We need an open fibre laser cutter with a single table for small and mid-sized metal shops. They buy their blanks in today and want to cut their own. It has to take full 3000 x 1500 sheets, up to 700 kg for the thickest plate, and cut right to the edges. Sheets go in from one end by hand or crane, so keep the loading height under 950 mm. I want 80 m/min along and across the sheet, 0.8 g acceleration, and the head back on the same point within 0.05 mm. Scrap and small parts must come out from the left side without anyone crawling under the machine, and the smoke has to leave through a 200 mm hose.

With everything stowed and the operator's screen turned any way, it must fit a 4 x 6 m bay and stay under 2.3 m high. Keep it below 3.5 t so a customer's crane can set it down. Supply is three-phase 380 V, 8 kW at most without laser source and chiller. Those two and the extraction blower stand beside the machine. The source goes up to 3 kW, and its fibre ends in a QBH plug. The screen we buy has a VESA 100 mount. Customers put the machine in a screened area with a switched door, so it needs no cabin, but the door must be part of the stop circuit. Expect sparks, slag and metal dust every day.

We plan 200 a year at a middle price: cost matters, but it has to run daily for years. We're a sheet-metal and welding shop with some milling. Nothing here can machine a five-metre frame, and I don't want to pay for casting tools.

## Design

**What the sheet and the speed ask for**

The nozzle must cover 3000 x 1500 with some room for a badly placed sheet, so I set the travel at 3050 x 1530. Two loads matter. One is the 700 kg plate, 6870 N, which only rests. The other is the moving mass at 0.8 g, which sizes the drives. Sparks and dust mean that every track needs a cover.

**Move the head, not the plate**

A moving table loses at once. A 3 m sheet that travels 3 m sweeps 6 m, which is the whole bay, and 700 kg at 0.8 g costs 5500 N before the table itself. So the sheet lies still and a gantry runs over it: Y along the bed, X along the beam, Z at the head. I estimate 350 kg for the whole gantry, of which 82 kg is the carriage with its slide.

**A straight track on a bed nobody can mill**

The bed is welded from sawn S235 tube. The side beams are 150 x 200 x 8 and stand on six legs. With the carriage at one end, that side's 59 % of the gantry, 2030 N, midway between two legs 2075 apart bends one by 2030·2075³/(48·210000·2.9·10⁷) = 0.06 mm, not counting the strut between them. That is upright and smooth, and the head's height control follows it.

Welding leaves the bed far less straight than a rail needs. Milling it whole is ruled out. Shims under a bare rail would support it only in spots. Instead each side gets two steel seats, 1840 long, milled singly. Set screws bring them into one plane, then they are lined up and screwed down, and 3 mm of epoxy grout is poured underneath. Brass wedges press each size 30 rail against a milled edge. The price is careful hand work on every machine.

**Racks on the long axes, a screw on the short one**

A ball screw 3.5 m long with a 28 mm core whirls at about 15.1·10⁷·28/3500² = 345 rpm. With 20 mm lead, 80 m/min needs 4000. So Y and X use helical racks of module 2 with 30-tooth pinions, 200 mm a turn. Through a 5:1 reducer, 80 m/min is 2000 rpm, the motors' rated speed.

- **Y:** A single drive would rack the gantry, as the rails are 1950 apart, so each side has its own 1.5 kW motor. Together they give 2·7.2·5·0.95/0.0318 = 2150 N rated and 6400 N peak. The mass alone needs 350·7.85 = 2750 N. With rotors and friction I estimate 3660 N. With the carriage at one end of the beam, that side takes about 59 %, 2160 N of its 3200. At peak torque the pinion's key sees 9.3 kN on 30 x 2.5 mm, 124 MPa.
- **X:** One 1 kW motor gives 715 N rated and 2140 N peak, against an estimated 1020 N.
- **Z:** The travel is only 120, so a 16 mm screw with 10 mm lead suits. Its 400 W motor gives 1.27·2π·0.9/0.010 = 718 N against an estimated 520 N. The slide would drop without power, so this motor has a brake.

The reducers' 3 arcmin are 0.028 mm at the pinion. The tooth play of 0.2 must go as well: each reducer plate has slots and a jack screw that draws the pinion into the rack.

**The beam**

A steel box would need welded pads and milling after the weld has pulled it. An extruded 6063-T6 profile, 180 wide over a 230 foot, brings foot, rail seats and rack seat in one section. Only its foot and top are milled. At 200 a year the die is the one shaping tool I accept. With I about 7·10⁷ mm⁴, the carriage bends it by 804·1820³/(48·69000·7·10⁷) = 0.02 mm at midspan. The beam is dowelled to its welded end seats once the gantry is square.

Saddle, Z base and Z plate are milled from 6061-T6, with ribs and pins that locate their neighbours. This saves alignment at the bench.

**A table that is meant to be burnt**

Forty-seven loose slats of 3 mm steel stand in laser-cut combs, and the customer can cut new ones on the machine. If one row of combs takes half the plate, each free span of 1040 gets 1200 N and sees 34 MPa under the slots. The cross tube below then gets 1300 N at 640 from each end, 1300·640/62,300 = 13 MPa. Two cross members lie open under the cutting field, so steep loose caps of bare steel shield them.

**Scrap to the left, smoke to the rear**

One large hopper would need one huge cart and would spread the suction over the whole table. Three equal hoppers each empty into a low cart that rolls out to the left. A duct runs through all three, and each zone has a sliding damper worked by an air cylinder. Ten ports of 44 x 140 make about 61,000 mm², nearly twice the hose's bore, so one open zone doesn't throttle the blower. A shut damper leaks about 6 % through its 1 mm gap (354 mm² round a port of 6105). I accept that, because a rubbing seal would jam with dust.

**Covers, cables and controls**

Most covers are 1.9 mm DC01, laser-cut, bent and powder coated. Black and white pieces are coated separately and joined afterwards, which saves masking. Bellows close over the X and Y tracks.

Three energy chains carry motor cables, fibre, gas and water: low on the right side, behind the beam, and over the head. Their radii are 220, 165 and 220. The electrics sit in a closed cabinet under the rear deck, above the hoses, with gas and air valves outside it. Both stop buttons and the area door's switch lie in the safety relay's two channels. The laser's interlock opens at once. The drives brake under power and lose their torque after 0.5 s.

Guides, racks, reducers, motors, cutting head, chains and bellows are bought. The head takes the QBH plug, and the monitor stand has the VESA 100 holes.

**Building and servicing it**

Weld and paint the bed, level it, then set and grout the seats. Rails, racks and end seats follow, then the beam, squared and pinned. The Z module is built on the bench and bolted on whole. Cables come before the last covers. Later, lids in the housings and deck open the drives and electrics, and the duct roofs lift off to reach the dampers.

**Check against the brief**

The changes named below are not yet in the model: it still has the shorter bed and Y tracks, for one.

- Sheet 3000 x 1500: met, with 25 spare at each end and 15 at each side.
- Plate of 700 kg: met on the slats. Even half the plate on one slat as it slides in, with half of that midway on one comb, gives 34·2·1700/1200 = 96 MPa of S235's 235. The six feet carry about 6 kN each on average with the plate on, and are rated at 20, over half of all that weight. On the loading ledge, the plate's 1500 covers only five balls of a row, and these take all of it for a moment, 1370 N each. Whether balls and ledge bear that has to be worked out, then tested.
- Loading height: met. The slat tips are at 775 and the loading balls at 819. As a plate slides in, its tail would drop these 44 off the last balls, onto any fingers below. So four sloping runners, welded to the ledge over its bearers, take it from 817 down to 784. The last 9 leave no room for a finger. The gap between plate and ledge still closes on the way and can crush a finger. That stays open: before release the runners must become one ramp across the ledge, closed at its ends, that keeps fingers out.
- Loading by crane: missed. The carriage can't yet be parked clear of the sheet, as told under the weak spots.
- 80 m/min: met by motor speed.
- 0.8 g: met on peak force by estimate. Y's rated force allows it about a third of the time, (2150/3660)², and a quarter with the carriage at one end, (1075/2160)², so the heating needs a test.
- 0.05 mm: to be tested. It depends on how well the mesh is set, as the reducers leave it only 0.022.
- Bay of 4 x 6 m: met, 3.53 x 5.24 m with the console at its worst angle. Parking the carriage clear of the sheet, as below, takes a longer bed, and 0.76 m is left for it.
- Height: met, about 2.05 m with the head raised.
- Mass: about 3.0 t by estimate, to be weighed with that longer bed. Lifting points for the crane are missing, and the side beams must get them.
- 8 kW: all axes accelerating at top speed take about 6.5 kW, and the 24 V side 0.24. The losses have to fit in the remaining 1.26, to be worked out from the makers' data and tested.
- Hose, plug, screen mount, door switch and scrap from the left: met.
- Daily use for years among sparks, slag and dust: not shown. The lives of guides, racks, pinion keys, ball screw and chains must be worked out, and the covers tried under real cutting.
- Own shop: no casting tools, but the beam is 2020 long and the seats 1840. Whether the shop's mill takes them is still to be asked.
- Price: not costed. This is due before release, with the beam's die.

Weak spots:

- The nozzle can travel 15 below the slat tips, so only the height control keeps it off them. The slide's lower stops and limit switch must move up until the nozzle ends above the tips.
- Parked at the rear, the carriage still overhangs about the last 180 mm of a sheet. A crane-loaded plate must be slid in under it. Hands guiding 700 kg there can be crushed, so before release the Y tracks must reach far enough back to park the carriage well clear of the sheet. That takes at least 300 more travel, 180 for the overhang and 120 for an arm. Rails, seats, racks, the Y energy chain, the front and rear bellows and the rear of the bed have to be laid out anew for it.
- A runaway gantry at full speed brings 0.5·350·1.33² = 310 J to two buffers. Motors still pushing add 6400·0.03 = 190 J over 30 mm of crush, and the rotors add theirs. That needs the buffers' rated energy from their maker, larger ones if it falls short, and then a test.

design.py (build123d, millimetres) builds the pieces and their assembly, and ends with product, the parts list, where each made piece names the folder of its shop programs. Its other words: bodies: what moves as one, the first standing still; joins: how the copies of a body hold; joints: a tree, each at 0 in the pose drawn; stops: copies that meet at the end of a range; couples: gears, screws, belts and cables; cables: drawn only; order: each copy with the way it comes from, and how far; show: about six seconds of the product at work; slings: cloth or cord fast to two bodies; carries: the load of its use; yearly: how many are made in a year; spec: the ratings, loads, sizes and flows of such a product; drives: what moves each axis; tools: tool points with their payload; tolerances: datums, sizes and fits that matter, by piece. Part 1 of 6:

FILE: design.py
"""Open single-table fiber laser cutter for sheets of 3000 x 1500.

X runs along the beam, Y along the bed from the ball ledge, Z up from the floor. Frame members, plates and
bought units have their own datum. Covers are drawn from the datum of the link that carries them: the bed's
front middle, the beam's middle, the carriage's middle or the console post, each at floor level.
"""
import math

from build123d import *


def grid(us, vs):
    return [(u, v) for u in us for v in vs]


def pair(half, middle=0):
    return middle - half, middle + half


def around(centres, spots):
    return [(a + u, b + v) for a, b in centres for u, v in spots]


def four_bolts(circle):
    return grid(*[pair(circle / 2 * math.cos(math.pi / 4))] * 2)


# Stock gauges and threads
SKIN = 1.9  # covers
PANE = 2  # acrylic
PAN = 2.28
SHEET = 3.04
STRAP = 4.76
PLATE = 6.35
HEAVY = 12.7
THICK = 19.05
LONG_BEND_R = 3
PITCH = {3: 0.5, 4: 0.7, 5: 0.8, 6: 1, 8: 1.25, 10: 1.5, 16: 2}  # metric coarse
CLEAR = {3: 3.4, 4: 4.5, 5: 5.5, 6: 6.6, 8: 9, 10: 11}  # clearance holes to ISO 273
CLINCH = {4: 5.4, 5: 6.4, 6: 8.7}  # holes for self-clinching nuts, where sheet is thinner than its screw
STUD_HOLE = 3.99  # for a flush-head clinch stud M4
PIN_TIGHT = {6: 5.98, 8: 7.98}  # reamed holes that hold a dowel pin
PIN_FREE = {6: 6.02, 8: 8.02}  # and those that slide over it
SLIDE_PIN = (6, 16)  # diameter and length of the pins in the Z plate
PIN_SHANK = 10  # pressed in so deep
DIAMOND = (1.8, 4.4)  # width of a diamond pin's two lands, and its thickness between them
DIAMOND_COLLAR = (8, 2)  # diameter and height of the collar under its head
COLLAR_SINK = (8.5, 2.2)  # the spot face in which the located piece shuts that collar

# Axes: travel, and where each stands
Y_TRAVEL = 3050
X_TRAVEL = 1530
Z_TRAVEL = 120
FOCUS_TRAVEL = 24
GANTRY_Y = 1420  # beam's middle from the bed's front
GANTRY_HOME = 805  # the same at the front end of travel
CARRIAGE_X = 257  # carriage's middle from the beam's
Z_BELOW = 20  # travel left under the cutting height: the nozzle reaches 15 below the slat tips
TRIP = 4  # the limit switches trip so far past the travel; the control brakes before its ends
OVERRUN = 10  # the carriage meets its buffers so far past the travel, 30 before a bellows is closed

# Bed skin
BODY_HALF = 1125
BODY_L = 4900
SKIRT_Z = 150  # lower edge of the panels
CORNER_R = 50  # the front left corner
TABLE_Z = 783
FRONT_TOP = 748
DECK_Z = 792
REAR_CAP_Z = 840
CORNER_Y = 355  # seam between corner and side
CAP_L = 265
LEDGE_HALF = 880
REAR_CAP_W = 200
DECK_HALF = 903
CAP_STEP = [(CORNER_Y, 738), (319, 738), (CAP_L, TABLE_Z - SKIN)]  # (y, z) of the step up to the front caps
REAR_CAP_BROW = (4788, REAR_CAP_Z)  # (y, z)
REAR_CAP_LIP = (4752, 813)
REAR_CAP_NOSE = [(4692, 767), (4741, 760)]
BAND_Z = 465  # middle of the black recess
BAND_HALF = 205
BAND_SHOULDER_Y = 4010  # where its point begins
BAND_END_X = 876
BAND_SEAMS = (-915, 508)  # x of the seams in the front band
SEAM = 1.5
BAND_LOW, BAND_HIGH = pair(BAND_HALF, BAND_Z)
TRIM_H = 40  # the recess is framed by rectangular tube
TRIM_D = 25
TRIM_WALL = 2
TRIM_R = 2.5
TRIM_PROUD = 1
TRIM_GAP = 0.5  # to the panels' edges
TRIM_LEG = CORNER_Y - CORNER_R  # straight legs of the corner trim
TRIM_IN = TRIM_D / 2 - TRIM_PROUD
RECESS = TRIM_D - TRIM_PROUD
TRIM_OFF = BAND_HALF - TRIM_GAP - TRIM_H / 2
POINT_ANGLE = 45
TRIM_KNEE_Y = BAND_SHOULDER_Y - (BAND_HALF - TRIM_OFF) * math.tan(math.radians(POINT_ANGLE / 2))
SIDE_TRIM_L = TRIM_KNEE_Y - CORNER_R - TRIM_LEG
POINT_TRIM_L = TRIM_OFF / math.sin(math.radians(POINT_ANGLE))
FRONT_TRIM_L = BAND_END_X - TRIM_GAP + BODY_HALF - CORNER_Y
BAND_INSET = 5  # the bands end so far inside the recess, behind the trim
BAND_STUDS = pair(TRIM_OFF)
SIDE_STRAPS = {"Side band": (450, 1090, 1730, 2370), "Pointed band": (2550, 3250, 3950), "Corner band": (110, 300)}  # y of the straps behind each
FRONT_STRAPS = {"Front band": (-LEDGE_HALF, -200, 470), "End band": (550, 840)}  # x
SIDE_SCREWS = [(4770, 618), (4576, 618), (4770, 290), (341, 209)]  # (y, z) on the left side
BALL_SPOTS = grid(range(-825, 826, 275), (100, 325))
BALL_EARS = grid(pair(23), [0])

# Welded bed: tubes as (width, height, wall)
FRAME_X = 985  # middle of the side beams
FRAME_MID = 2460  # middle of the tracks along Y
FRAME_L = 4800
BED_TOP = 724
SIDE_TUBE = (150, 200, 8)
LEG_TUBE = (150, 250, 8)
CROSS_TUBE = (150, 100, 6)
MIDDLE_TUBE = (100, 100, 6)  # behind each hopper
RIM_TUBE = (40, 120, 4)
BAR_TUBE = (40, 100, 4)
FRAME_IN, FRAME_OUT = pair(SIDE_TUBE[0] / 2, FRAME_X)
FRAME_FRONT = FRAME_MID - FRAME_L / 2
BEAM_UNDER = BED_TOP - SIDE_TUBE[1]
PANEL_TOP = BED_TOP + SKIN
SILL_Z = SKIRT_Z + SKIN
SILL_TOP = SILL_Z + CROSS_TUBE[1]
CROSS_TOP = TABLE_Z - RIM_TUBE[1]
MIDDLE_TOP = BEAM_UNDER + MIDDLE_TUBE[1]  # of the two under the slats
LEG_Y = (360, 2685, 4735)
FOOT_Z = 24
FOOT_STUD = 16
STUD_D = 20
STUD_L = BODY_HALF - SKIN - FRAME_OUT
REAR_Y = BODY_L - 2 * SKIN
CROSS_Y = (110, 430, REAR_Y - STUD_L - CROSS_TUBE[1] / 2)  # upper cross members
TIE_Y = (355, 1520, LEG_Y[1], 3850, REAR_Y - STUD_L - CROSS_TUBE[0] / 2)  # lower cross members
ANGLE_LEG = 40
ANGLE_T = 5
ANGLE_GAUGE = 23  # screw line from the angle's heel
PANEL_RAIL_L = 4200
FRONT_RAIL_L = 2080
PANEL_SCREW_Y = (-2000, -1060, -120, 120, 1060, 2000)  # from FRAME_MID
FRONT_SCREW_X = (-600, -200, 200, 600)
PANEL_FLANGE = 57
REAR_SCREWS = grid((-800, -300, 300, 800), (200, 590))
REAR_CAP_SCREWS = grid(pair(60), [760])
LEDGE_BEARER_X = (-690, -138, 138, 690)
LEDGE_SCREW_Y = (130, 380)
DECK_BEARER_X = pair(850)
DECK_SCREW_Y = (3900, 4350, 4800)
BEARER_W = 50
RUNNER_X = [x + (STRAP - BEARER_W) / 2 for x in LEDGE_BEARER_X]  # over the bearers' webs
RUNNER = [(295, 0), (478, 0), (478, 1), (325, 34), (295, 20)]  # (y, z) over the ledge; the crest stays just under the balls' tops
DECK_TUBE = (40, 40, 2)
DECK_TUBE_L = 1640
DECK_TUBE_Y = (3861, 4800)  # the first shuts the slot behind the table against sparks
DECK_RIB_X = (-370, 100)

# Slat table
FIELD_Y = (480, 3800)  # opening of the table
FIELD_HALF = 840
SLAT_TIP = 775  # the sheet lies here
SLAT_Y = range(530, 3751, 70)
SLAT_H = 85
SLAT_TEETH = 46
SLAT_PITCH = 36  # from tooth to tooth
SLAT_TOOTH = 32  # tooth height
CARRIER_PITCH = 540  # the outer two lie beyond the nozzle's reach
CARRIER_X = [(k - 1.5) * CARRIER_PITCH for k in range(4)]
CARRIER_TOP = 725
CARRIER_SLOT = 3.4

# Hoppers and extraction
CELL_HALF = 520
CELL_PITCH = 2 * CELL_HALF + MIDDLE_TUBE[0]
CELL_Y = [FIELD_Y[0] + CELL_HALF + k * CELL_PITCH for k in range(3)]  # a hopper and an extraction zone over each cart
MIDDLE_Y = [y + CELL_PITCH / 2 for y in CELL_Y]
RIDGE_Z = 685  # under the crest of the caps that shield the members between the hoppers
RIDGE_HALF = 62
RIDGE_SLOPE = math.tan(math.radians(50))
RIDGE_SEATS = grid(pair(180), [0])
HOPPER_Z = 545
HOPPER_DROP = 410
HOPPER_RIM = 40
END_RUN = 190  # how far the end walls lean in
SIDE_RUN = 310  # the same for the side walls
MOUTH_Z = HOPPER_Z - HOPPER_DROP
GUIDE_BAR = (4, 50)  # round each cart, under its hood
GUIDE_GAP = 5
GUIDE_FLARE = (100, 15)  # length and angle of the lead-in
GUIDE_KNEE = -800
GUIDE_R = 12
BUMPER = (20, 10, 4)  # diameter, length, thread
BUMPER_Z = 55
DUCT_HALF = 160
DUCT_H = 250
DUCT_FLANGE = 188
DUCT_Y = (395, LEG_Y[1], 4850)
SPIGOT = (200, 3, 100)  # diameter, wall, length; for a 200 hose
PORTS = grid(range(-200, 201, 100), [120])  # (y, z) in the duct's walls, from a zone's middle
PORT_SIZE = (44, 140)
DAMPER_HALF = 290
DAMPER_STROKE = 50
DAMPER_GAP = 1  # to each wall of the duct
HATCH = (290, 700)  # on top of the duct
HATCH_AT = (0, -70)
HATCH_TOP = DUCT_H + SHEET
HATCH_SCREWS = grid(pair(125), (-190, 230))
BUSH = (10, 10, 14, 2)  # diameter, height, flange and its thickness; the damper runs on four
ROOF_Z = 620  # under its crest
ROOF_HALF = 185
ROOF_SLOPE = 2 / 3
GABLE_Y = CELL_HALF - 40
CONDUIT = (50, 20, 2)  # takes the air tubes from under one roof to the next
CONDUIT_X = -80
CONDUIT_L = 200
CYLINDER_Y = -355
CYLINDER_Z = 24
CYLINDER_EARS = grid(pair(28), [0])

# Guides: rail width, height, hole pitch, screw, hole, counterbore and its depth; block width, length, height, hole spacing, thread depth
HG30 = dict(w=28, h=26, pitch=80, screw=8, hole=9, bore=14, sink=12, block=(60, 97, 45), span=40, depth=10)
HG25 = dict(w=23, h=22, pitch=60, screw=6, hole=7, bore=11, sink=9, block=(48, 84, 40), span=35, depth=8)
HG15 = dict(w=15, h=15, pitch=60, screw=4, hole=4.5, bore=7.5, sink=5.3, block=(34, 61, 28), span=26, depth=5)
BLOCK_STEEL = 0.7  # share of a block's length between its end caps
Y_RAIL_HOLES = 46
X_RAIL_HOLES = 31
Z_RAIL_HOLES = 7
TRACK_ZONE = 0.3  # position tolerance of the threads under the rails and racks of X and Y
RAIL_X = 975
SEAT_L = 1840
SEAT_X = (-30, 80)  # edges of the rail seat, from the rail
SEAT_T = 15  # as milled
LIP = 4  # height of the edges that the rails of X and Y lie against
SEAT_STOCK = SEAT_T + LIP
# The bed is too large to be milled: the finished seats are levelled on it by set screws, lined up, screwed down and grouted
GROUT = 3
SEAT_SCREWS = grid((0, 64), range(-840, 841, 560))
SEAT_JACKS = grid((0, 64), (*pair(300), *pair(820)))
SEAT_SINK = (15, 8.5)  # counterbore and its depth
OIL_GROOVE = (33, 44)
RAIL_Z = BED_TOP + GROUT + SEAT_T
WEDGE_W = 10.5  # from a rail's side to the foot of the slope that its clamps ride down
WEDGE_ANGLE = 30
WEDGE_Z = (0.6, 3.6)  # over the seat
WEDGE_L = 30
WEDGE_SCREW = (5.5, 0)
Y_CLAMPS = grid([HG30["w"] / 2], range(-800, 801, 320))
X_CLAMPS = grid([HG25["w"] / 2], range(-840, 841, 240))  # on the front rail, the master
BUFFER_X = 1013
BUFFER_Z = 762
BUFFER_D = 30
BUFFER_L = 60
STOP_Y = 1895  # from FRAME_MID
STOP_H = 50
STOP_BAR = (50, 90)
STOP_SCREWS = grid(pair(16), pair(32))
STOP_HEEL = (50, 20, 12)  # welded on behind the block, it takes the blow
SWITCH_X = 936.5
SWITCH_Y = 1724 + TRIP  # from FRAME_MID; each senses the side of a guide block
SWITCH_H = 38
SWITCH_EARS = grid([0], pair(14))

# Rack drive, the same on X and Y
MODULE = 2
PINION_TEETH = 30
PINION_LEAD = 200  # travel for one turn
RACK_H = 24
RATIO = 5
BACKLASH = 0.2
TOOTH_PITCH = PINION_LEAD / PINION_TEETH
PINION_R = PINION_LEAD / (2 * math.pi)
HELIX = math.acos(math.pi * MODULE / TOOTH_PITCH)
FLANK = math.atan(math.tan(math.radians(20)) / math.cos(HELIX))  # transverse pressure angle
RACK_X = 1052  # pitch line
RACK_HOLES = grid([-14], range(-875, 876, 125))
RACK_SINK = 7
REDUCER_H = 152
REDUCER_PILOT = 90
SHAFT_D = 22
SHAFT_END = -73  # under the reducer's flange
SHAFT_SHOULDER = -31
KEY_W = 6
KEY_L = 36
REDUCER_BOLTS = four_bolts(120)
MOTOR_BOLTS = four_bolts(145)  # 130 servo flange: 110 pilot, 145 circle
MOTOR_SQUARE = 130
MOTOR_FLANGE = 14
Y_MOTOR_L = 170
X_MOTOR_L = 145
Z_MOTOR_L = 125
MOUNT = (140, 210, 13)  # reducer plate
MOUNT_SLOTS = grid(pair(45), pair(88))
DRIVE_WINDOW = 112
JACK_X = -80  # jack block from the pinion's axis
JACK = (12, 40, 14)
JACK_SCREWS = grid([0], pair(13))

# End seats and beam, from the beam's middle
BLOCK_TOP = RAIL_Z + HG30["block"][2]
BLOCK_SLOT = HG30["block"][0] + 0.4
SOLE_TOP = BLOCK_TOP + 17
SOLE_UNDER = SOLE_TOP - THICK
SOLE_Y = (-108, 372)
SEAT_IN = 910
Y_BLOCKS = (-35, 295)
Y_DRIVE = (RACK_X + PINION_R, 40)  # (x, y) of the right pinion
SOLE_MID = SOLE_TOP - THICK / 2
PILLAR_HALF = 88
PILLAR_OUT = 1005
CROWN_OUT = 1017
CROWN_HALF = 120
CROWN_T = 18  # as milled
STRIKER = (20, 40, 34)  # backs the end wall where the buffer meets it
STRIKER_X = 1017
BEAM_Z = 1020  # underside
BEAM_H = 220
BEAM_HALF = 1010
BEAM_W = 180
BEAM_FOOT = (115, 15)  # half width and thickness of the bolting flange
BEAM_STOCK = 1  # milled off the seats
BEAM_TOP = BEAM_Z + BEAM_H
BEAM_BOLTS = grid((930, 968), pair(103))
BEAM_PINS = grid([949], pair(103))  # reamed through beam and crown together once the gantry is square
BEAM_END_SCREWS = [*grid(pair(100), [7.5]), *grid(pair(80), [212])]
X_RAIL_Y = 70
X_RACK_Y = -21  # pitch line
X_RACK_H = 217  # rack seat above the beam's underside
X_BUFFER = (-140, 1180)  # (y, z)
X_SWITCH_LEAD = (-105, BEAM_Z + 110)  # (y, z) of the hole in the beam's caps
LEAD_HOLE_D = 14
BUFFER_FOOT = (130, 25, 30)  # of the post, on the beam's front
BUFFER_POST_SCREWS = grid(range(-118, -51, 22), [0])
APRON_SCREWS = grid(range(-840, 841, 420), [-99])
WALL_SCREWS = grid((950, 1090), [SOLE_MID])
COVER_SCREWS = [(-50, 975), (50, 975), (300, 840)]
TOW_SCREWS = grid((1105, 1145), [262])
TOW_Y = (232, 292)
MANIFOLD_AT = (985, 190)
MANIFOLD_EARS = grid([0], pair(44))
NIPPLES = range(-30, 31, 12)  # along a manifold; the last is its inlet
OIL_HOLE_D = 11
SOLE_OIL_HOLES = around([MANIFOLD_AT], zip((-30, 55, -30), NIPPLES))  # to the front block, the rack and the rear block
SOLE_EARTH = (1065, 200)

# Gantry housings
HOUSING_OUT = 1165
HOUSING_IN = 1003
HOUSING_TOP = 1380
HOUSING_R = 18
HOUSING_Y = (-213, 200)
SHOULDER_Y = 526  # rear of the housing's lower step
SHOULDER_Z = 1270
HEEL_Z = 900  # underside at the rear
CHIN_Z = 914  # underside at the front
HEM_Z = 734  # lower edge over the side panels
PLINTH_Z = 1008
WALL_Y = (SOLE_Y[0] - PLATE, SOLE_Y[1] + PLATE)
LOOP_D = 32  # depth of the bright loop round the black front
LOOP_T = 4
LOOP_R = 25
LOOP_H = 500
LOOP_GAP = 1
LOOP_W = HOUSING_OUT - HOUSING_IN
LOOP_TUBE = (30, 30, 3)  # two bars across the loop carry the black front
LOOP_BARS = pair(150)
LOOP_SCREWS = grid(pair(45), [0])
HOUSING_SCREWS = grid((-76, 136, 348), [SOLE_MID])
CLEAT_GAUGE = 25  # from plinth and housing to the screws in the end wall's upper corners
CLEAT_SCREWS = grid((SEAT_IN + CLEAT_GAUGE, HOUSING_OUT - SKIN - CLEAT_GAUGE), [895])
GUARD_SCREWS = grid((-76, 136), [752])
GUARD_IN = 1105  # inner edge of the pinion guard
SIGHT_SLOT = (289, 759)
HOUSING_LID = (205, 270)
LEFT_LID_AT = (263, 1060)
RIGHT_LID_AT = (Y_DRIVE[1], 1115)  # the motor passes through it while the cables stay in
LID_GAUGE = 94
LID_ROWS = pair(124)
HOUSING_MOUTH = [(155, PLINTH_Z + 1), (155, 1361), (-85, 1361), (-190, 1245), (-190, CHIN_Z)]  # (y, z) of the opening for the beam
CABLE_WELL = ((HOUSING_IN + HOUSING_OUT) / 2, 440)
WELL_SIZE = (136, 126, 8)  # with its corner radius

# Bellows
Y_FOLDS = 100
Y_FOLD = 20  # depth of a fold
X_FOLDS = 42
X_FOLD = 24
BELLOWS_FRAME = 4
CLOTH = 0.7  # coated fabric with its share of the stiffeners
BELLOWS_X = 1014
BELLOWS_HALF = 106
BELLOWS_Z = (732, 808)
BELLOWS_Y = (267, 4745)  # fixed ends
FLANGE_Z = 840
BELLOWS_FOOT = (56, 30)  # flange at the fixed end
BELLOWS_FIXED = grid(pair(16), [0])
BELLOWS_TOWED = grid(pair(85), [828])
VISOR_L = 212
WIPER_SCREW = (1135, 782)
WIPER_HOLES = grid([0], (0, 37))
FRONT_BELLOWS_L = GANTRY_Y + WALL_Y[0] - BELLOWS_Y[0]
REAR_BELLOWS_L = BELLOWS_Y[1] - GANTRY_Y - WALL_Y[1]
X_HEM = (94, 1220)  # (y, z) where bellows and carriage close in on the beam's back
X_BELLOWS = [(-185, 1011), (-185, 1217), (-108, 1322), (146, 1322), (146, X_HEM[1]), X_HEM]  # (y, z) of the crest
X_BELLOWS_EARS = grid((-55, 125), [1338])

# Energy chains: width, height, radius of the centre line, links in the bend
Y_CHAIN = (140, 62, 220, 10)
X_CHAIN = (140, 62, 165, 8)
Z_CHAIN = (80, 52, 220, 12)
TONGUE_L = 50  # a tongue is a chain's end bracket
TONGUE_T = 5
TONGUE_INSET = 22
Y_TONGUES = (1, 1)
X_TONGUES = (1, -1)
Z_TONGUES = (-1, -1)
Y_CHAIN_X = 1220
Y_LOOP_Y = 1300  # centre of the bend
Y_ANCHOR = 2600  # fixed end
TROUGH_Z = 140
TROUGH_Y = (1625, 3475)
TROUGH_L = 1848
TROUGH_ARMS = pair(600)
Y_LOOP_Z = TROUGH_Z + PAN + Y_CHAIN[1] / 2 + Y_CHAIN[2]
TOW_Z = Y_LOOP_Z + Y_CHAIN[2] + Y_CHAIN[1] / 2
CABLE_PORT = (4260, 340)  # (y, z) in the right rear panel
CABLE_PORT_SIZE = (170, 80, 15)  # with its corner radius
TROUGH_GAUGE = Y_CHAIN[0] / 2 + 7
TROUGH_SCREWS = grid(pair(TROUGH_GAUGE), TROUGH_ARMS)
TROUGH_HALF = TROUGH_GAUGE + 13
CANOPY_Y = (2680, TROUGH_Y[1] + TROUGH_L / 2)  # the cover over the loom, from the chain's fixed end to behind the port
CANOPY_Z = 400
CANOPY_HEM, CANOPY_HEAD = (grid((2760, 3540, 4320), [z]) for z in (TROUGH_Z + 42, CANOPY_Z + 22))  # (y, z) of its screws
PUMP_AT = (Y_CHAIN_X, 4550)
TRAY_Y = (355, SHOULDER_Y)
TRAY_H = 80
GLIDE_Z = 1313  # the X chain lies here
GLIDE_X = pair(1005)
X_ANCHOR = 950  # fixed end
X_TOWED = -120  # towed end, from the carriage's middle
X_LOOP_X = X_TOWED + (CARRIAGE_X - X_TRAVEL / 2 - OVERRUN) / 2
X_CHAIN_Y = sum(TRAY_Y) / 2
X_LOOP_Z = GLIDE_Z + X_CHAIN[1] / 2 + X_CHAIN[2]
SHELF_Z = X_LOOP_Z + X_CHAIN[2] - X_CHAIN[1] / 2
TRAY_ARM_X = pair(400)
TRAY_ARM_Z = (1115, 1165)
TRAY_END_SCREWS = grid(pair(CABLE_WELL[0]), pair(74, X_CHAIN_Y))
TRAY_SCREWS = grid(TRAY_ARM_X, pair(45, X_CHAIN_Y))

# Carriage and Z slide, from the carriage's middle
SADDLE_Z = BEAM_TOP + HG25["block"][2]
SADDLE_T = 19
SADDLE_HALF = 135
SADDLE_Y = (-130, 140)
SADDLE_TOP = SADDLE_Z + SADDLE_T
SADDLE_MID = SADDLE_Z + SADDLE_T / 2
SADDLE_SINK = 6.2  # counterbores for M6
CHEEK_OUT = SADDLE_HALF + SHEET
X_REACH = round(X_TRAVEL / 2 + CHEEK_OUT)  # of the cheeks, which the switches sense and the buffers meet
X_SWITCHES = grid(pair(X_REACH + TRIP), [X_SWITCH_LEAD[1] - BEAM_Z])
BUFFER_POST_L = BEAM_HALF - X_REACH - OVERRUN - BUFFER_L
X_BLOCKS = grid(pair(85), pair(X_RAIL_Y))
X_DRIVE = (0, X_RACK_Y + PINION_R)  # (x, y) of the pinion
X_MANIFOLD = (0, 126)
SADDLE_OIL_HOLES = grid([-along for along in NIPPLES[:5]], [98])
SADDLE_EARTH = (-80, 110)
POST_WINDOW_Z = 1535
POST_WINDOW = (150, 70, 15)  # with its corner radius
Z_BASE_Y = SADDLE_Y[0] - 19
Z_BASE_Z = (1010, 1480)
Z_BASE_HALF = SADDLE_HALF - 0.2  # it backs the cheeks where the buffers meet them
Z_BASE_BOLTS = grid((-104, -82, 82, 104), [SADDLE_MID])
Z_BASE_PINS = grid(pair(66), [SADDLE_MID])
RIB = 3  # height of the locating ribs on saddle and Z base
SADDLE_RIB = pair(2.5, -X_RAIL_Y - HG25["block"][0] / 2 - 2.5)  # the front blocks lie against it
POST_SCREWS = grid((-100, -60, 60, 100), [SADDLE_MID])
CHEEK_SCREWS = grid((-25, 25, 115), [SADDLE_MID])
GUSSET_X = 122
GUSSET_T = 12
GUSSET_FEET = (-105, 0)
GUSSET_BACKS = (1345, 1440)
Z_RAIL_X = 50
Z_RAIL_Z = 1225
Z_BLOCKS = (1076, 1266)  # heights
BLOCK_HALF = 30  # of the bearing blocks and the motor shelf's tongue
Z_RIB = (BLOCK_HALF + 0.02, Z_RAIL_X - HG15["w"] / 2)  # these lie between two ribs, and the rails against the ribs' outer sides
RISER_PINS = grid([0], pair(55))
RISER_T = 23
Z_BLOCK_SINK = 7.3
Z_TRIP = 22 + TRIP  # from a block's middle; the switches sense the riser's ends
Z_SWITCHES = grid([77], (Z_BLOCKS[0] - Z_BELOW - Z_TRIP, Z_BLOCKS[1] + Z_TRAVEL - Z_BELOW + Z_TRIP))
SLIDE_EARTH = (50, 1185)  # (x, z)
Z_PLATE_Y = Z_BASE_Y - HG15["block"][2] - RISER_T
Z_PLATE_FACE = Z_PLATE_Y - 15
Z_PLATE_HALF = 70
Z_PLATE_Z = (925, 1300)
NUT_BLOCK = (52, 41, 40)
SCREW_Y = Z_PLATE_Y + NUT_BLOCK[1] / 2  # axis of the ball screw
SCREW_D = 16
SCREW_LEAD = 10
NUT_Z = 1216
NUT_BOLTS = four_bolts(38)
NUT_BLOCK_SCREWS = grid(pair(20), [-30])
SCREW_OFF = Z_BASE_Y - SCREW_Y  # its distance from the Z base
THRUST_Z = 1380  # top of the upper bearing block
THRUST_H = 30
NIP = 0.3  # the bearings stand so far out of it, for the cap to clamp them
TAIL_Z = 1125  # top of the lower one
TAIL_H = 25
Z_MOTOR_Z = 1453
Z_SHELF_T = 12
SPACER = (16, 12.2, 6)  # diameter, bore, height
BEARING_W = 8
BEARING_EARS = grid(pair(22), [0])
BLOCK_SCREW_X = pair(20)
Z_SHELF_SCREW_X = pair(36)
Z_SHELF_HALF = 48
Z_SHELF_CORNER = (Z_SHELF_HALF, -32, 8)
Z_SHELF_RELIEF = 0.4  # the shelf seats on the ribs, under its screws; its tongue stays so far off the floor between them
Z_SHELF_TONGUE = SCREW_OFF - Z_SHELF_RELIEF
THRUST_SEAT = 28  # H7, for two 7001 bearings under a cap
TAIL_SEAT = 26  # H7: the 6000 bearing floats in it
TAIL_FLOAT = 1
Z_MOTOR_BOLTS = four_bolts(70)  # 60 servo flange: 50 pilot, 70 circle
NOZZLE_Z = 780
HEAD_OFF = 55  # optical axis ahead of the Z plate
HEAD_H = 370
HEAD_LUGS = grid(pair(61), (165, 350))  # (x, z) from the nozzle's tip
HEAD_PINS = [(0, z) for _, z in HEAD_LUGS[:2]]
MAST_SCREWS = grid(pair(20), (1232, 1285))
MAST_FOOT = 1218
MAST_FLANGE = 25
MAST_BLOCK = (60, 80)
OPTIC_Y = Z_PLATE_FACE - HEAD_OFF
Z_CHAIN_BACK = SADDLE_Y[1] + STRAP
Z_LOOP_Z = 1751
Z_ANCHOR = 1660
Z_TOWED = 1590
Z_LOOP_Y = Z_CHAIN_BACK + Z_CHAIN[1] / 2 - Z_CHAIN[2]
Z_CHAIN_FRONT = 2 * Z_LOOP_Y - Z_CHAIN_BACK
HEAD_PORTS = grid((-28, 0, 28), [-70]) + grid(pair(32), [-30])  # focus motor, gas, height sensor, water in and out
DRAWER_Z = (95, 320)
CELL_Z = 150
COLLIMATOR_Z = 280
QBH_H = 55
QBH_PIN = 15  # bayonet pins under the socket's mouth
QBH_WATER = (45, 68)  # the plug's cooling nipples, over the socket's mouth
QBH_REACH = 22

# Carriage box, shroud and shield
BOX_HALF = SADDLE_HALF + SHEET + SKIN
BOX_TOP = 1727
BOX_SEAM = -231  # y of the seam between box and shroud
BOX_REAR = 555
BOX_STEP = (180, 1450)
BOX_SIDE = [(BOX_SEAM, 1010), (-194, 1010), (-194, 1323), (-148, 1361), (BOX_STEP[0], 1361), BOX_STEP, (BOX_REAR, BOX_STEP[1])]  # (y, z) of the lower edge
SEAM_Z = [z + rise for z in (1097, 1367, 1636) for rise in pair(14)]
BOX_SCREWS = grid([BOX_SEAM + 18], SEAM_Z)
SHROUD_SCREWS = grid([BOX_SEAM - 19], SEAM_Z)
BACK_SCREWS = grid((-100, 0, 100), [BOX_REAR - 17])
LID_AT = (26, 1526)
LID_SIZE = 215
HOOD_L = 107
LID_SCREWS = grid(pair(96, LID_AT[0]), pair(96, LID_AT[1]))
SHROUD_Y = -435
SHROUD_BEVEL = 38
SHROUD_Z = (1006, 1721)
SHROUD_NOTCH = (92, 55, 1118)  # half widths below and above, and its top
SHIELD_Y = -472
SHIELD_HALF = 91
SHIELD_TOP = 1753
SHIELD_HIP = 1238  # where its point begins
SHIELD_TIP = 1155
SHIELD_BORDER = 20
SHIELD_STRAPS = (1280, 1660)  # heights
SHIELD_SCREW_X = pair(55)

# Carts
CART_X = -1110  # left end
CART_Y = (975, 2065, 3305)
CART_L = 1910
CART_HALF = 475
CART_Z = (36, 105)  # floor and rim
CART_TUBE = (20, 20, 2)
CASTORS = grid((150, 1760), pair(380))
CASTOR_EARS = grid(pair(28), [0])
WHEEL_D = 30
PIVOT = (-25, 70)  # (x, z) from the cart's left end
YOKE_HALF = 135
YOKE_X = -52
YOKE_Z = (38, 100)
HANDLE_D = 20
HANDLE_WALL = 2
HANDLE_R = 80
GRIP_L = 240
HANDLE_PATH = [(YOKE_X + 2, 68), (-366, 14), (-593, 181)]  # (x, z): root, knee, grip
HANDLE_LIFT = 75  # degrees

# Console, from the post's axis
POST_AT = (1412, 150)
ARM_Z = 375
ARM_TUBE = (70, 70, 6)
ARM_R = 10
SLEEVE = 86
SLEEVE_R = 14
SOCKET_L = 80
SOCKET_PLAY = 1.2  # for the tube's tolerance and coat
SOCKET_SCREWS = (18, 62)  # from the mouth; screws and set screws draw the tube into one corner
ELBOW_X = -186
ELBOW_TOP = 506
ELBOW_HEEL = 78
SWIVEL_Z = (885, 983, 1035, 1047)  # sleeve, collar, plate, top
ARM_L = POST_AT[0] + ELBOW_X + SOCKET_L - BODY_HALF - HEAVY
POST_L = SWIVEL_Z[0] - ELBOW_TOP + 2 * SOCKET_L
ARM_BOLTS = grid(pair(57), pair(57))
BOSS_D = 25
SWIVEL_BOLTS = grid(pair(62), pair(55))
DESK_HALF = 355
DESK_FRONT = (-186, 1086)  # (y, z) of the front edge
DESK_TILT = 9
DESK_DEPTH = 354
DESK_LIP = 24
DESK_RIM = 6  # square bar along the front and the right edge
RIM_PATH = [(5 - DESK_HALF, 8), (DESK_HALF - 7, 8), (DESK_HALF - 7, 300)]
RIM_R = 15
CRADLE_HALF = 88
MONITOR = (300, 492, 35)
MONITOR_FOOT = (186, 1211)  # (y, z) of the lower rear edge
MONITOR_TILT = 14.5
STAND_HALF = 118
STAND_SPAN = (-160, 310)  # along the monitor, from its foot
SCREEN = (240, 446)
VESA = grid(pair(50), pair(50, MONITOR[1] / 2))  # VESA 100, M4
KEYBOARD_AT = (-85, 135)  # on the desk, from the middle of its front edge
MOUSE_AT = (261, 140)
START_AT = grid((-60, -22), [310])  # 22.5 holes to IEC 60947-5-1
STOP_AT = (26, 310)
DESK_HOLE = (255, 24)  # place and diameter, for the keyboard's and mouse's leads
STAND_HOLES = (-115, 100)  # for the monitor's leads
STAND_HOLE_D = 44
RIB_L = 460
RIB_H = 28
DESK_RIBS = [(-100, 150), (100, 340)]
HUB = (24, 90, 50)  # USB extender, inside the stand's right flange
HUB_AT = (STAND_HALF - SKIN - HUB[0] / 2, 65, -45)
HUB_SCREWS = grid(pair(25), [0])

# Rear bay: a closed cabinet on the right, over every hose; gas and air on the left; the oil pump outside. Units as (width, depth, height)
BAY_X = (-900, -200)
BAY_Y = (3810, 4810)
BAY_Z = SILL_TOP + SHEET
CABINET_X = (130, 815)
CABINET_Y = (MIDDLE_Y[2] + MIDDLE_TUBE[0] / 2, CROSS_Y[2] - CROSS_TUBE[1] / 2)
CABINET_AT = (sum(CABINET_X) / 2, sum(CABINET_Y) / 2)
CABINET = (CABINET_X[1] - CABINET_X[0], CABINET_Y[1] - CABINET_Y[0])
CABINET_Z = 530  # its floor
GASKET = 3  # foam of 4, squeezed
CABINET_TOP = DECK_Z - SHEET - GASKET
CABINET_RIM = 25
CABINET_SCREWS = grid(pair(CABINET[0] / 2 - 14), range(-390, 391, 260)) + grid(pair(110), pair(CABINET[1] / 2 - 14))
LID_HANDLES = grid([0], pair(250))
LID_HANDLE_FEET = grid(pair(50), [0])
LANE = 14  # from cable to cable in an entry plate or a chain
LOOM_ENTRY = (745, CABLE_PORT[0])  # in the floor, for the gantry
BAY_ENTRY = (745, 4410)  # in the floor, for console, switches and valves
REAR_ENTRY = (600, 705)  # (x, z) in the rear wall
ENTRY_SIZE = (120, 50, 6)  # with its corner radius
FAN_IN = (345, 4640)  # in the floor, behind the right service panel
FAN_OUT = (4060, 660)  # (y, z) in the left wall
FAN_HOLE = (122.5, 122.5, 5)
EAR = 10  # a unit's screws lie so far outside it
CABINET_UNITS = {
    "Servo drive": ((90, 180, 200), grid((480, 600, 720), [4060])),
    "Z servo drive": ((55, 170, 160), [(375, 4060)]),
    "Computer": ((260, 160, 80), [(320, 4450)]),
    "Height controller": ((120, 100, 50), [(570, 4450)]),
}
VALVE_UNITS = {"Gas valves": ((200, 90, 110), [(-650, 4600)]), "Air valves": ((130, 70, 70), [(-345, 4600)])}
UNITS = CABINET_UNITS | VALVE_UNITS | {"Oil pump": ((130, 150, 230), [PUMP_AT])}
UNIT_Z = dict.fromkeys(CABINET_UNITS, CABINET_Z) | dict.fromkeys(VALVE_UNITS, BAY_Z) | {"Oil pump": TROUGH_Z + PAN}
DIN_AT = (430, 4265)
DIN_L = 520  # top-hat rail 35 x 7.5, EN 60715
DIN_SCREWS = grid(pair(245), [0])
MODULES = {"Breaker": ((54, 85, 75), 625), "Contactor": ((45, 80, 90), 560), "Safety relay": ((45, 100, 115), 500),
           "Power supply": ((63, 125, 115), 430), "Fuse row": ((36, 72, 60), 365), "Terminal row": ((100, 60, 50), 275)}
BOARD_AT = (245, 4060)
BOARD = (120, 200, 1.6)
BOARD_HOLES = grid(pair(54), (-94, 0, 94))
BOARD_LIFT = 10
BOARD_INPUTS = [*(f"limit {k}" for k in range(1, 9)), "start", "stop report"]
BOARD_OUTPUTS = ["damper 1", "damper 2", "damper 3", "oxygen valve", "nitrogen valve", "oil pump", "warning lamp"]
BOARD_PLUGS = dict(zip([*BOARD_INPUTS, *BOARD_OUTPUTS, "fan 1", "fan 2", "supply", "controller", "enable"], grid(pair(44), range(-81, 82, 18)) + grid([0], (0, -60))))
BED_EARTH = (480, 4580)
PANEL_EARTH = (690, 400)  # (x, z)
LUG_T = 1.5
ISOLATOR_AT = (760, REAR_ENTRY[1])  # (x, z) on the rear panel
REAR_STOP_AT = (-760, REAR_ENTRY[1])
DOOR_AT = grid(pair(345), [385])  # to the air and gas valves, and to the cabinet's filter; both are slotted to air the bay
DOOR = (420, 260)
DOOR_SCREWS = grid(pair(200), pair(100))
FAN_SCREWS = grid(pair(68), pair(68))
WIRE_INLETS = dict(zip(("mains", "source", "guard", "network"), grid((660, 590, 520, 450), REAR_ENTRY[1:])))
HOSE_INLETS = {"water in": (-790, 450), "water out": (-720, 450), "oxygen": (-720, 320), "nitrogen": (-650, 320), "air": (-580, 320)}
FITTINGS = WIRE_INLETS | HOSE_INLETS | {"Isolator": ISOLATOR_AT, "rear stop": REAR_STOP_AT}
FIBER_INLET = (850, 312)
FIBER_GLAND = 50  # its hole passes the fiber's plug


# ---------------------------------------------------------------- features

SKETCH_PLANES = {"x": Plane.YZ, "y": Plane.XZ, "z": Plane.XY}
WAYS = {"x": Vector(1, 0, 0), "y": Vector(0, 1, 0), "z": Vector(0, 0, 1)}
CUT, CENTRE = Mode.SUBTRACT, [(0, 0)]


def push(sketch, axis, start, end, mode=Mode.ADD):
    """Extrudes a sketch from start to end along "x", "y", "z" or the normal of a plane."""
    plane, way = (axis, axis.z_dir) if isinstance(axis, Plane) else (SKETCH_PLANES[axis], WAYS[axis])
    laid = sketch.moved(Pos(way * min(start, end)) * plane.location)
    extrude(laid, amount=abs(end - start), dir=way, mode=mode)


def prism(axis, corners, start, end, mode=Mode.ADD):
    """An extruded outline; a corner is (u, v), or (u, v, radius) if it is rounded."""
    with BuildSketch() as outline:
        Polygon(*[c[:2] for c in corners], align=None)
        for u, v, radius in (c for c in corners if len(c) == 3):
            fillet(outline.vertices().sort_by(lambda at: math.hypot(at.X - u, at.Y - v))[0], radius)
    push(outline.sketch, axis, start, end, mode)


def pads(axis, spots, size, start, end, radius=0, mode=Mode.ADD):
    """Extruded rectangles, one about each spot."""
    with BuildSketch() as outline:
        with Locations(*spots):
            RectangleRounded(*size, radius) if radius else Rectangle(*size)
    push(outline.sketch, axis, start, end, mode)


def bosses(axis, spots, d, start, end, mode=Mode.ADD):
    with BuildSketch() as outline:
        with Locations(*spots):
            Circle(d / 2)
    push(outline.sketch, axis, start, end, mode)


def holes(axis, spots, d, start, end):
    bosses(axis, spots, d, start, end, CUT)


def windows(axis, spots, size, start, end):
    """Openings of (width, height, corner radius)."""
    pads(axis, spots, size[:2], start, end, size[2], CUT)


def tapped(axis, spots, size, face, depth):
    """Blind threads from a face; the tap drill goes three pitches further. The depth's sign gives the way."""
    holes(axis, spots, size, face, face + depth)
    holes(axis, spots, round(size - PITCH[size], 1), face, face + depth + math.copysign(3 * PITCH[size], depth))


def countersunk(way, level, spots, size, depth):
    """Seats for ISO 10642 heads."""
    with Locations(*heads(way, level, spots)):
        CounterSinkHole(CLEAR[size] / 2, 1.12 * size, depth, 90)


def slab(xs, ys, zs, mode=Mode.ADD):
    pads("z", [(sum(xs) / 2, sum(ys) / 2)], (abs(xs[1] - xs[0]), abs(ys[1] - ys[0])), *zs, mode=mode)


def turned(profile):
    """Revolves an outline of (radius, z) about Z."""
    with BuildSketch(Plane.XZ) as half:
        Polygon(*profile, align=None)
    revolve(half.sketch, Axis.Z)


def tube(axis, section, start, end, radius=None):
    w, h, wall = section
    radius = radius or 2 * wall
    pads(axis, CENTRE, (w, h), start, end, radius)
    pads(axis, CENTRE, (w - 2 * wall, h - 2 * wall), start, end, radius - wall, CUT)


def beside(line, gap):
    """The line that runs at a gap to the left of an open line."""
    ways = [(Vector(*b[:2]) - Vector(*a[:2])).normalized() for a, b in zip(line, line[1:])]
    lefts = [Vector(-way.Y, way.X) for way in ways]
    moved = [Vector(*at[:2]) + (a + b) * gap / (1 + a.dot(b)) for at, a, b in zip(line, lefts[:1] + lefts, lefts + lefts[-1:])]
    return [(at.X, at.Y) for at in moved]


def folded(axis, line, t, start, end):
    """Sheet bent along a line, with the metal to its left (to its right if t is negative).
    The inside radius is the gauge rounded up, or a corner's third number."""
    near, far = [at[:2] for at in line], beside(line, t)
    for k in range(1, len(line) - 1):
        a, b, c = (Vector(*at[:2]) for at in line[k - 1:k + 2])
        inside = line[k][2] if len(line[k]) == 3 else math.ceil(abs(t))
        radii = (inside + abs(t), inside) if (b - a).cross(c - b).Z * t > 0 else (inside, inside + abs(t))
        near[k], far[k] = (*near[k], radii[0]), (*far[k], radii[1])
    prism(axis, near + far[::-1], start, end)


def lead_in(part, d, z, size=0.5):
    """Chamfers the round edge of diameter d at height z."""
    rims = part.edges().filter_by(GeomType.CIRCLE).filter_by(lambda e: abs(2 * e.radius - d) < 0.001 and abs(e.arc_center.Z - z) < 0.001)
    chamfer(rims, size)


def mirrored(piece):
    with BuildPart() as part:
        mirror(piece, about=Plane.YZ)
    return part.part


def symmetric(half):
    """A whole outline from its right half."""
    return half + [(-at[0], *at[1:]) for at in half[::-1] if at[0]]


def swapped(spots):
    return [(v, u) for u, v in spots]


def heads(way, level, spots):
    """Places on a face at that level, with their Z toward "+x", "-y" and so on."""
    sign, axis = (1 if way[0] == "+" else -1), way[1]
    plane = SKETCH_PLANES[axis]
    return [Plane(plane.from_local_coords(spot) + WAYS[axis] * level, plane.x_dir, WAYS[axis] * sign).location for spot in spots]


# ---------------------------------------------------------------- welded bed

def cut_tube(axis, section, length):
    with BuildPart() as part:
        tube(axis, section, 0, length)
    return part.part


def make_side_beam():
    with BuildPart() as part:
        tube("y", SIDE_TUBE, *pair(FRAME_L / 2))
        holes("z", around(grid([SWITCH_X - FRAME_X], pair(SWITCH_Y)), SWITCH_EARS), 4, 0, SIDE_TUBE[1])
        holes("z", around(grid([BUFFER_X - FRAME_X], pair(STOP_Y)), STOP_SCREWS), 8, 0, SIDE_TUBE[1])
        holes("z", around(grid([RAIL_X - FRAME_X], pair(SEAT_L / 2)), SEAT_SCREWS), 8, 0, SIDE_TUBE[1])
    return part.part


def make_leg():
    return cut_tube("z", LEG_TUBE, BEAM_UNDER - FOOT_Z - THICK)


def make_foot_plate():
    with BuildPart() as part:
        pads("z", CENTRE, LEG_TUBE[:2], 0, THICK, 8)
        holes("z", CENTRE, FOOT_STUD, 0, THICK)
    return part.part


def make_nose_sill():
    return cut_tube("y", CROSS_TUBE, LEG_Y[0] - LEG_TUBE[1] / 2 - FRAME_FRONT)


def make_front_sill():
    return cut_tube("y", CROSS_TUBE, LEG_Y[1] - LEG_Y[0] - LEG_TUBE[1])


def make_rear_sill():
    return cut_tube("y", CROSS_TUBE, LEG_Y[2] - LEG_Y[1] - LEG_TUBE[1])


def make_strut():
    return cut_tube("z", CROSS_TUBE, BEAM_UNDER - SILL_TOP)


def make_cross_member():
    return cut_tube("x", CROSS_TUBE, 2 * FRAME_IN)


def make_middle_member():
    return cut_tube("x", MIDDLE_TUBE, 2 * FRAME_IN)


def make_table_post():
    return cut_tube("z", DECK_TUBE, CROSS_TOP - MIDDLE_TOP)


def make_table_side():
    return cut_tube("y", RIM_TUBE, FIELD_Y[1] + RIM_TUBE[0] - FIELD_Y[0])


def make_table_end():
    return cut_tube("y", RIM_TUBE, 2 * FIELD_HALF)


def make_table_bar():
    return cut_tube("y", BAR_TUBE, 2 * (FIELD_HALF + RIM_TUBE[0]))


def rail_holes(guide, count):
    return [(0, (k - (count - 1) / 2) * guide["pitch"]) for k in range(count)]


def seat_lanes():
    """The lanes milled along a rail seat: for the rail with its clamps, for spent oil and for the rack."""
    return [(-HG30["w"] / 2, HG30["w"] / 2 + WEDGE_W), OIL_GROOVE, (RACK_X - RAIL_X + MODULE - RACK_H, SEAT_X[1] + 2)]


def wedge(low, high):
    """The section between a rail's side and the slope beside it."""
    slope = math.tan(math.radians(WEDGE_ANGLE))
    return [(0, low), (WEDGE_W + low * slope, low), (WEDGE_W + high * slope, high), (0, high)]


def make_rail_seat():
    with BuildPart() as part:
        slab(SEAT_X, pair(SEAT_L / 2), (0, SEAT_STOCK))
        for lane_x in seat_lanes():
            slab(lane_x, pair(SEAT_L / 2), (SEAT_T, SEAT_STOCK), CUT)
        prism("y", around([(HG30["w"] / 2, SEAT_T)], wedge(0, LIP)), *pair(SEAT_L / 2), CUT)
        holes("z", rail_holes(HG30, Y_RAIL_HOLES // 2) + SEAT_JACKS, 8, 0, SEAT_T)
        holes("z", around([(RACK_X - RAIL_X, 0)], RACK_HOLES), 6, 0, SEAT_T)
        holes("z", SEAT_SCREWS, CLEAR[8], 0, SEAT_T)
        holes("z", SEAT_SCREWS, SEAT_SINK[0], SEAT_T - SEAT_SINK[1], SEAT_T)
        tapped("z", around(Y_CLAMPS, [WEDGE_SCREW]), 4, SEAT_T, -9)
    return part.part


def make_grout():
    with BuildPart() as part:
        slab((SEAT_X[0], FRAME_OUT - RAIL_X - 2 * SIDE_TUBE[2]), pair(SEAT_L / 2), (-GROUT, 0))
        holes("z", SEAT_SCREWS + SEAT_JACKS, 8.4, -GROUT, 0)
    return part.part


def make_rail_clamp():
    """Its screw draws it down the slope, and so presses the rail against the edge opposite."""
    with BuildPart() as part:
        prism("y", wedge(*WEDGE_Z), *pair(WEDGE_L / 2))
        holes("z", [WEDGE_SCREW], CLEAR[4], *WEDGE_Z)
    return part.part


def make_stop_block():
    with BuildPart() as part:
        pads("z", CENTRE, STOP_BAR, 0, STOP_H)
        holes("z", STOP_SCREWS, CLEAR[8], 0, STOP_H)
        tapped("y", [(0, BUFFER_Z - BED_TOP)], 6, STOP_BAR[1] / 2, -10)
    return part.part


def make_stop_heel():
    with BuildPart() as part:
        pads("z", CENTRE, STOP_HEEL[:2], 0, STOP_HEEL[2])
    return part.part


def angle_rail(length, stations):
    with BuildPart() as part:
        prism("z", [(0, 0), (ANGLE_LEG, 0), (ANGLE_LEG, ANGLE_T), (ANGLE_T, ANGLE_T), (ANGLE_T, ANGLE_LEG), (0, ANGLE_LEG)], *pair(length / 2))
        holes("y", grid([ANGLE_GAUGE], stations), 5, 0, ANGLE_T)
    return part.part


def make_panel_rail():
    return angle_rail(PANEL_RAIL_L, PANEL_SCREW_Y)


def make_front_rail():
    return angle_rail(FRONT_RAIL_L, FRONT_SCREW_X)


def make_panel_stud():
    with BuildPart() as part:
        bosses("z", CENTRE, STUD_D, -STUD_L, 0)
        tapped("z", CENTRE, 5, 0, -12)
    return part.part

def bearer(top, t, stations):
    """A channel on the cross members, under the ledge or the deck."""
    half, high = BEARER_W / 2, top - CROSS_TOP
    with BuildPart() as part:
        folded("y", [(half, high), (-half, high), (-half, 0), (half, 0)], t, -50, stations[-1] - stations[0] + 50)
        holes("z", [(0, y - stations[0]) for y in stations], CLINCH[5], high - t, high)
    return part.part


def make_ledge_bearer():
    return bearer(TABLE_Z - STRAP, STRAP, LEDGE_SCREW_Y)


def make_deck_bearer():
    return bearer(DECK_Z - SHEET, SHEET, DECK_SCREW_Y)


def make_bellows_bracket():
    with BuildPart() as part:
        pads("z", CENTRE, BELLOWS_FOOT, 0, PLATE, 3)
        holes("z", BELLOWS_FIXED, 4, 0, PLATE)
    return part.part


def carrier(start, end):
    """A comb for the slats."""
    with BuildPart() as part:
        slab(pair(PLATE / 2), (0, end - start), (0, CARRIER_TOP - MIDDLE_TOP))
        slots = [(y - start, SLAT_TIP - SLAT_H / 2 - MIDDLE_TOP) for y in SLAT_Y if start < y < end]
        pads("x", slots, (CARRIER_SLOT, SLAT_H), *pair(PLATE / 2), mode=CUT)
    return part.part


def make_front_carrier():
    return carrier(FIELD_Y[0], MIDDLE_Y[1])


def make_rear_carrier():
    return carrier(MIDDLE_Y[1], FIELD_Y[1])


def make_slat():
    half, root = SLAT_TEETH * SLAT_PITCH / 2, SLAT_H - SLAT_TOOTH
    tooth = [(-SLAT_PITCH / 2, root), (-1.5, SLAT_H), (1.5, SLAT_H)]
    teeth = around([((k + 0.5) * SLAT_PITCH - half, 0) for k in range(SLAT_TEETH)], tooth)
    lug = CARRIER_X[-1] + PLATE / 2 + 0.8  # a lug at each end hooks over the outer comb
    with BuildPart() as part:
        prism("y", [(half, root), *symmetric([(half, -10), (lug + 3, -10), (lug, -5), (lug, 0)]), *teeth], *pair(SHEET / 2))
    return part.part


# ---------------------------------------------------------------- hoppers and extraction

def hopper_slope(run):
    """The plane of a sloping wall's outer face, and its length."""
    return Plane((0, 0, 0), x_dir=(1, 0, 0), z_dir=(0, HOPPER_DROP, run)), math.hypot(run, HOPPER_DROP)


def down_end(z):
    """How far down an end wall it is to a height over the duct's floor."""
    return (HOPPER_Z - SILL_TOP - z) * hopper_slope(END_RUN)[1] / HOPPER_DROP


def hopper_wall(run, half, taper):
    """A rim and a sloping wall that narrows by taper on each side. Gives the wall's plane and its length."""
    slope, length = hopper_slope(run)
    folded("x", [(0, HOPPER_RIM), (0, 0), (run, -HOPPER_DROP)], SHEET, *pair(half))
    for side in (-1, 1):
        prism(slope, [(side * half, 10), (side * half, length), (side * (half - taper * (1 - 10 / length)), length)], -1, SHEET + 1, CUT)
    return slope, length


def make_hopper_end():
    with BuildPart() as part:
        slope, length = hopper_wall(END_RUN, FRAME_IN - 1, SIDE_RUN - 15)
        roof, flange = down_end(DUCT_H + 1), down_end(10)
        notch = [(DUCT_HALF + 1, roof), (DUCT_HALF + 1, flange), (DUCT_FLANGE + 4, flange), (DUCT_FLANGE + 4, length)]
        prism(slope, symmetric(notch), -1, SHEET + 1, CUT)
        pads(slope, grid(pair(CONDUIT_X), [roof]), (CONDUIT[0] + 2, 2 * (roof - down_end(DUCT_H + CONDUIT[1] + 1))), -1, SHEET + 1, mode=CUT)
    return part.part


def make_hopper_side():
    with BuildPart() as part:
        hopper_wall(SIDE_RUN, CELL_HALF - 7.05, END_RUN)
    return part.part


def make_notch_plate():
    """Shuts a hopper's end under the duct."""
    with BuildPart() as part:
        slab(pair(DUCT_FLANGE + 20), (down_end(-SHEET - 0.5), hopper_slope(END_RUN)[1] - 2), (-SHEET, 0))
    return part.part


def guide_path():
    """The middle line of the bar round a cart, from one flared end to the other."""
    off, (flare, angle) = GUIDE_GAP + GUIDE_BAR[0] / 2, GUIDE_FLARE
    side = [(GUIDE_KNEE - flare * math.cos(math.radians(angle)), CART_HALF + off + flare * math.sin(math.radians(angle))),
            (GUIDE_KNEE, CART_HALF + off), (CART_X + CART_L + off, CART_HALF + off)]
    return [(x, -y) for x, y in side] + side[::-1]


def bent_bar(path, radius, section):
    """Flat or square bar, bent in plan about z = 0."""
    start, second = (Vector(*at) for at in path[:2])
    with BuildPart() as part:
        with BuildLine():
            FilletPolyline(*path, radius=radius)
        with BuildSketch(Plane(start, x_dir=WAYS["z"].cross(second - start), z_dir=second - start)):
            Rectangle(*section)
        sweep()
    return part.part


def make_cart_guide():
    return bent_bar(guide_path(), GUIDE_R, GUIDE_BAR)


def make_cart_hood():
    """Covers the cart round the hopper's mouth, so that the extraction draws through the table and not from the floor."""
    with BuildPart() as part:
        slab((5 - FRAME_IN, CART_X + CART_L + GUIDE_GAP + GUIDE_BAR[0]), pair(CELL_PITCH / 2 - 5), (-PAN, 0))
        slab(pair(FRAME_IN - SIDE_RUN - 2), pair(CELL_HALF - END_RUN - 2), (-PAN, 0), CUT)
    return part.part


def make_cart_stop():
    deep, wide, wall = BAR_TUBE
    with BuildPart() as part:
        tube("z", (wide, deep, wall), -20, SILL_TOP - 2 * CROSS_TUBE[2] - BUMPER_Z)
        holes("x", CENTRE, BUMPER[2], -wide, 0)
    return part.part


def pitched(half, slope, t, length):
    """A loose, bare shield against beam and slag, about its crest."""
    with BuildPart() as part:
        folded("y", [(-half, -half * slope), (0, 0), (half, -half * slope)], t, *pair(length / 2))
    return part.part


def gable(half, slope, high, t):
    """What such a shield lies on."""
    prism("y", symmetric([(half, -high), (half, -half * slope), (6, -6 * slope)]), *pair(t / 2))


def make_ridge_cap():
    return pitched(RIDGE_HALF, RIDGE_SLOPE, STRAP, CARRIER_PITCH - 10)


def make_ridge_seat():
    with BuildPart() as part:
        gable(36, RIDGE_SLOPE, RIDGE_Z - MIDDLE_TOP, PLATE)
    return part.part


def duct(start, end):
    zones = [y - start for y in CELL_Y if start < y < end]
    with BuildPart() as part:
        folded("y", symmetric([(DUCT_FLANGE, SHEET), (DUCT_HALF, SHEET), (DUCT_HALF, DUCT_H)]), SHEET, 0, end - start)
        pads("x", around(grid(zones, [0]), PORTS), PORT_SIZE, *pair(DUCT_HALF), 8, CUT)
        windows("z", around(grid([0], zones), [HATCH_AT]), (HATCH[0] - 90, HATCH[1] - 60, 20), DUCT_H - SHEET, DUCT_H)
        holes("z", around(grid([0], zones), HATCH_SCREWS), CLINCH[6], DUCT_H - SHEET, DUCT_H)
    return part.part


def make_front_duct():
    return duct(*DUCT_Y[:2])


def make_rear_duct():
    return duct(*DUCT_Y[1:])


def make_duct_roof():
    """Lifts off between the combs, and lays damper, cylinder and hatch open from above."""
    return pitched(ROOF_HALF, ROOF_SLOPE, SHEET, 2 * GABLE_Y + 20)


def make_roof_gable():
    high = ROOF_Z - SILL_TOP - DUCT_H
    with BuildPart() as part:
        gable(DUCT_HALF - 10, ROOF_SLOPE, high, SHEET)
        pads("y", [(CONDUIT_X, -high)], (CONDUIT[0] + 1, 2 * CONDUIT[1] + 1), *pair(SHEET / 2), mode=CUT)
    return part.part


def make_air_conduit():
    return cut_tube("y", CONDUIT, CONDUIT_L)
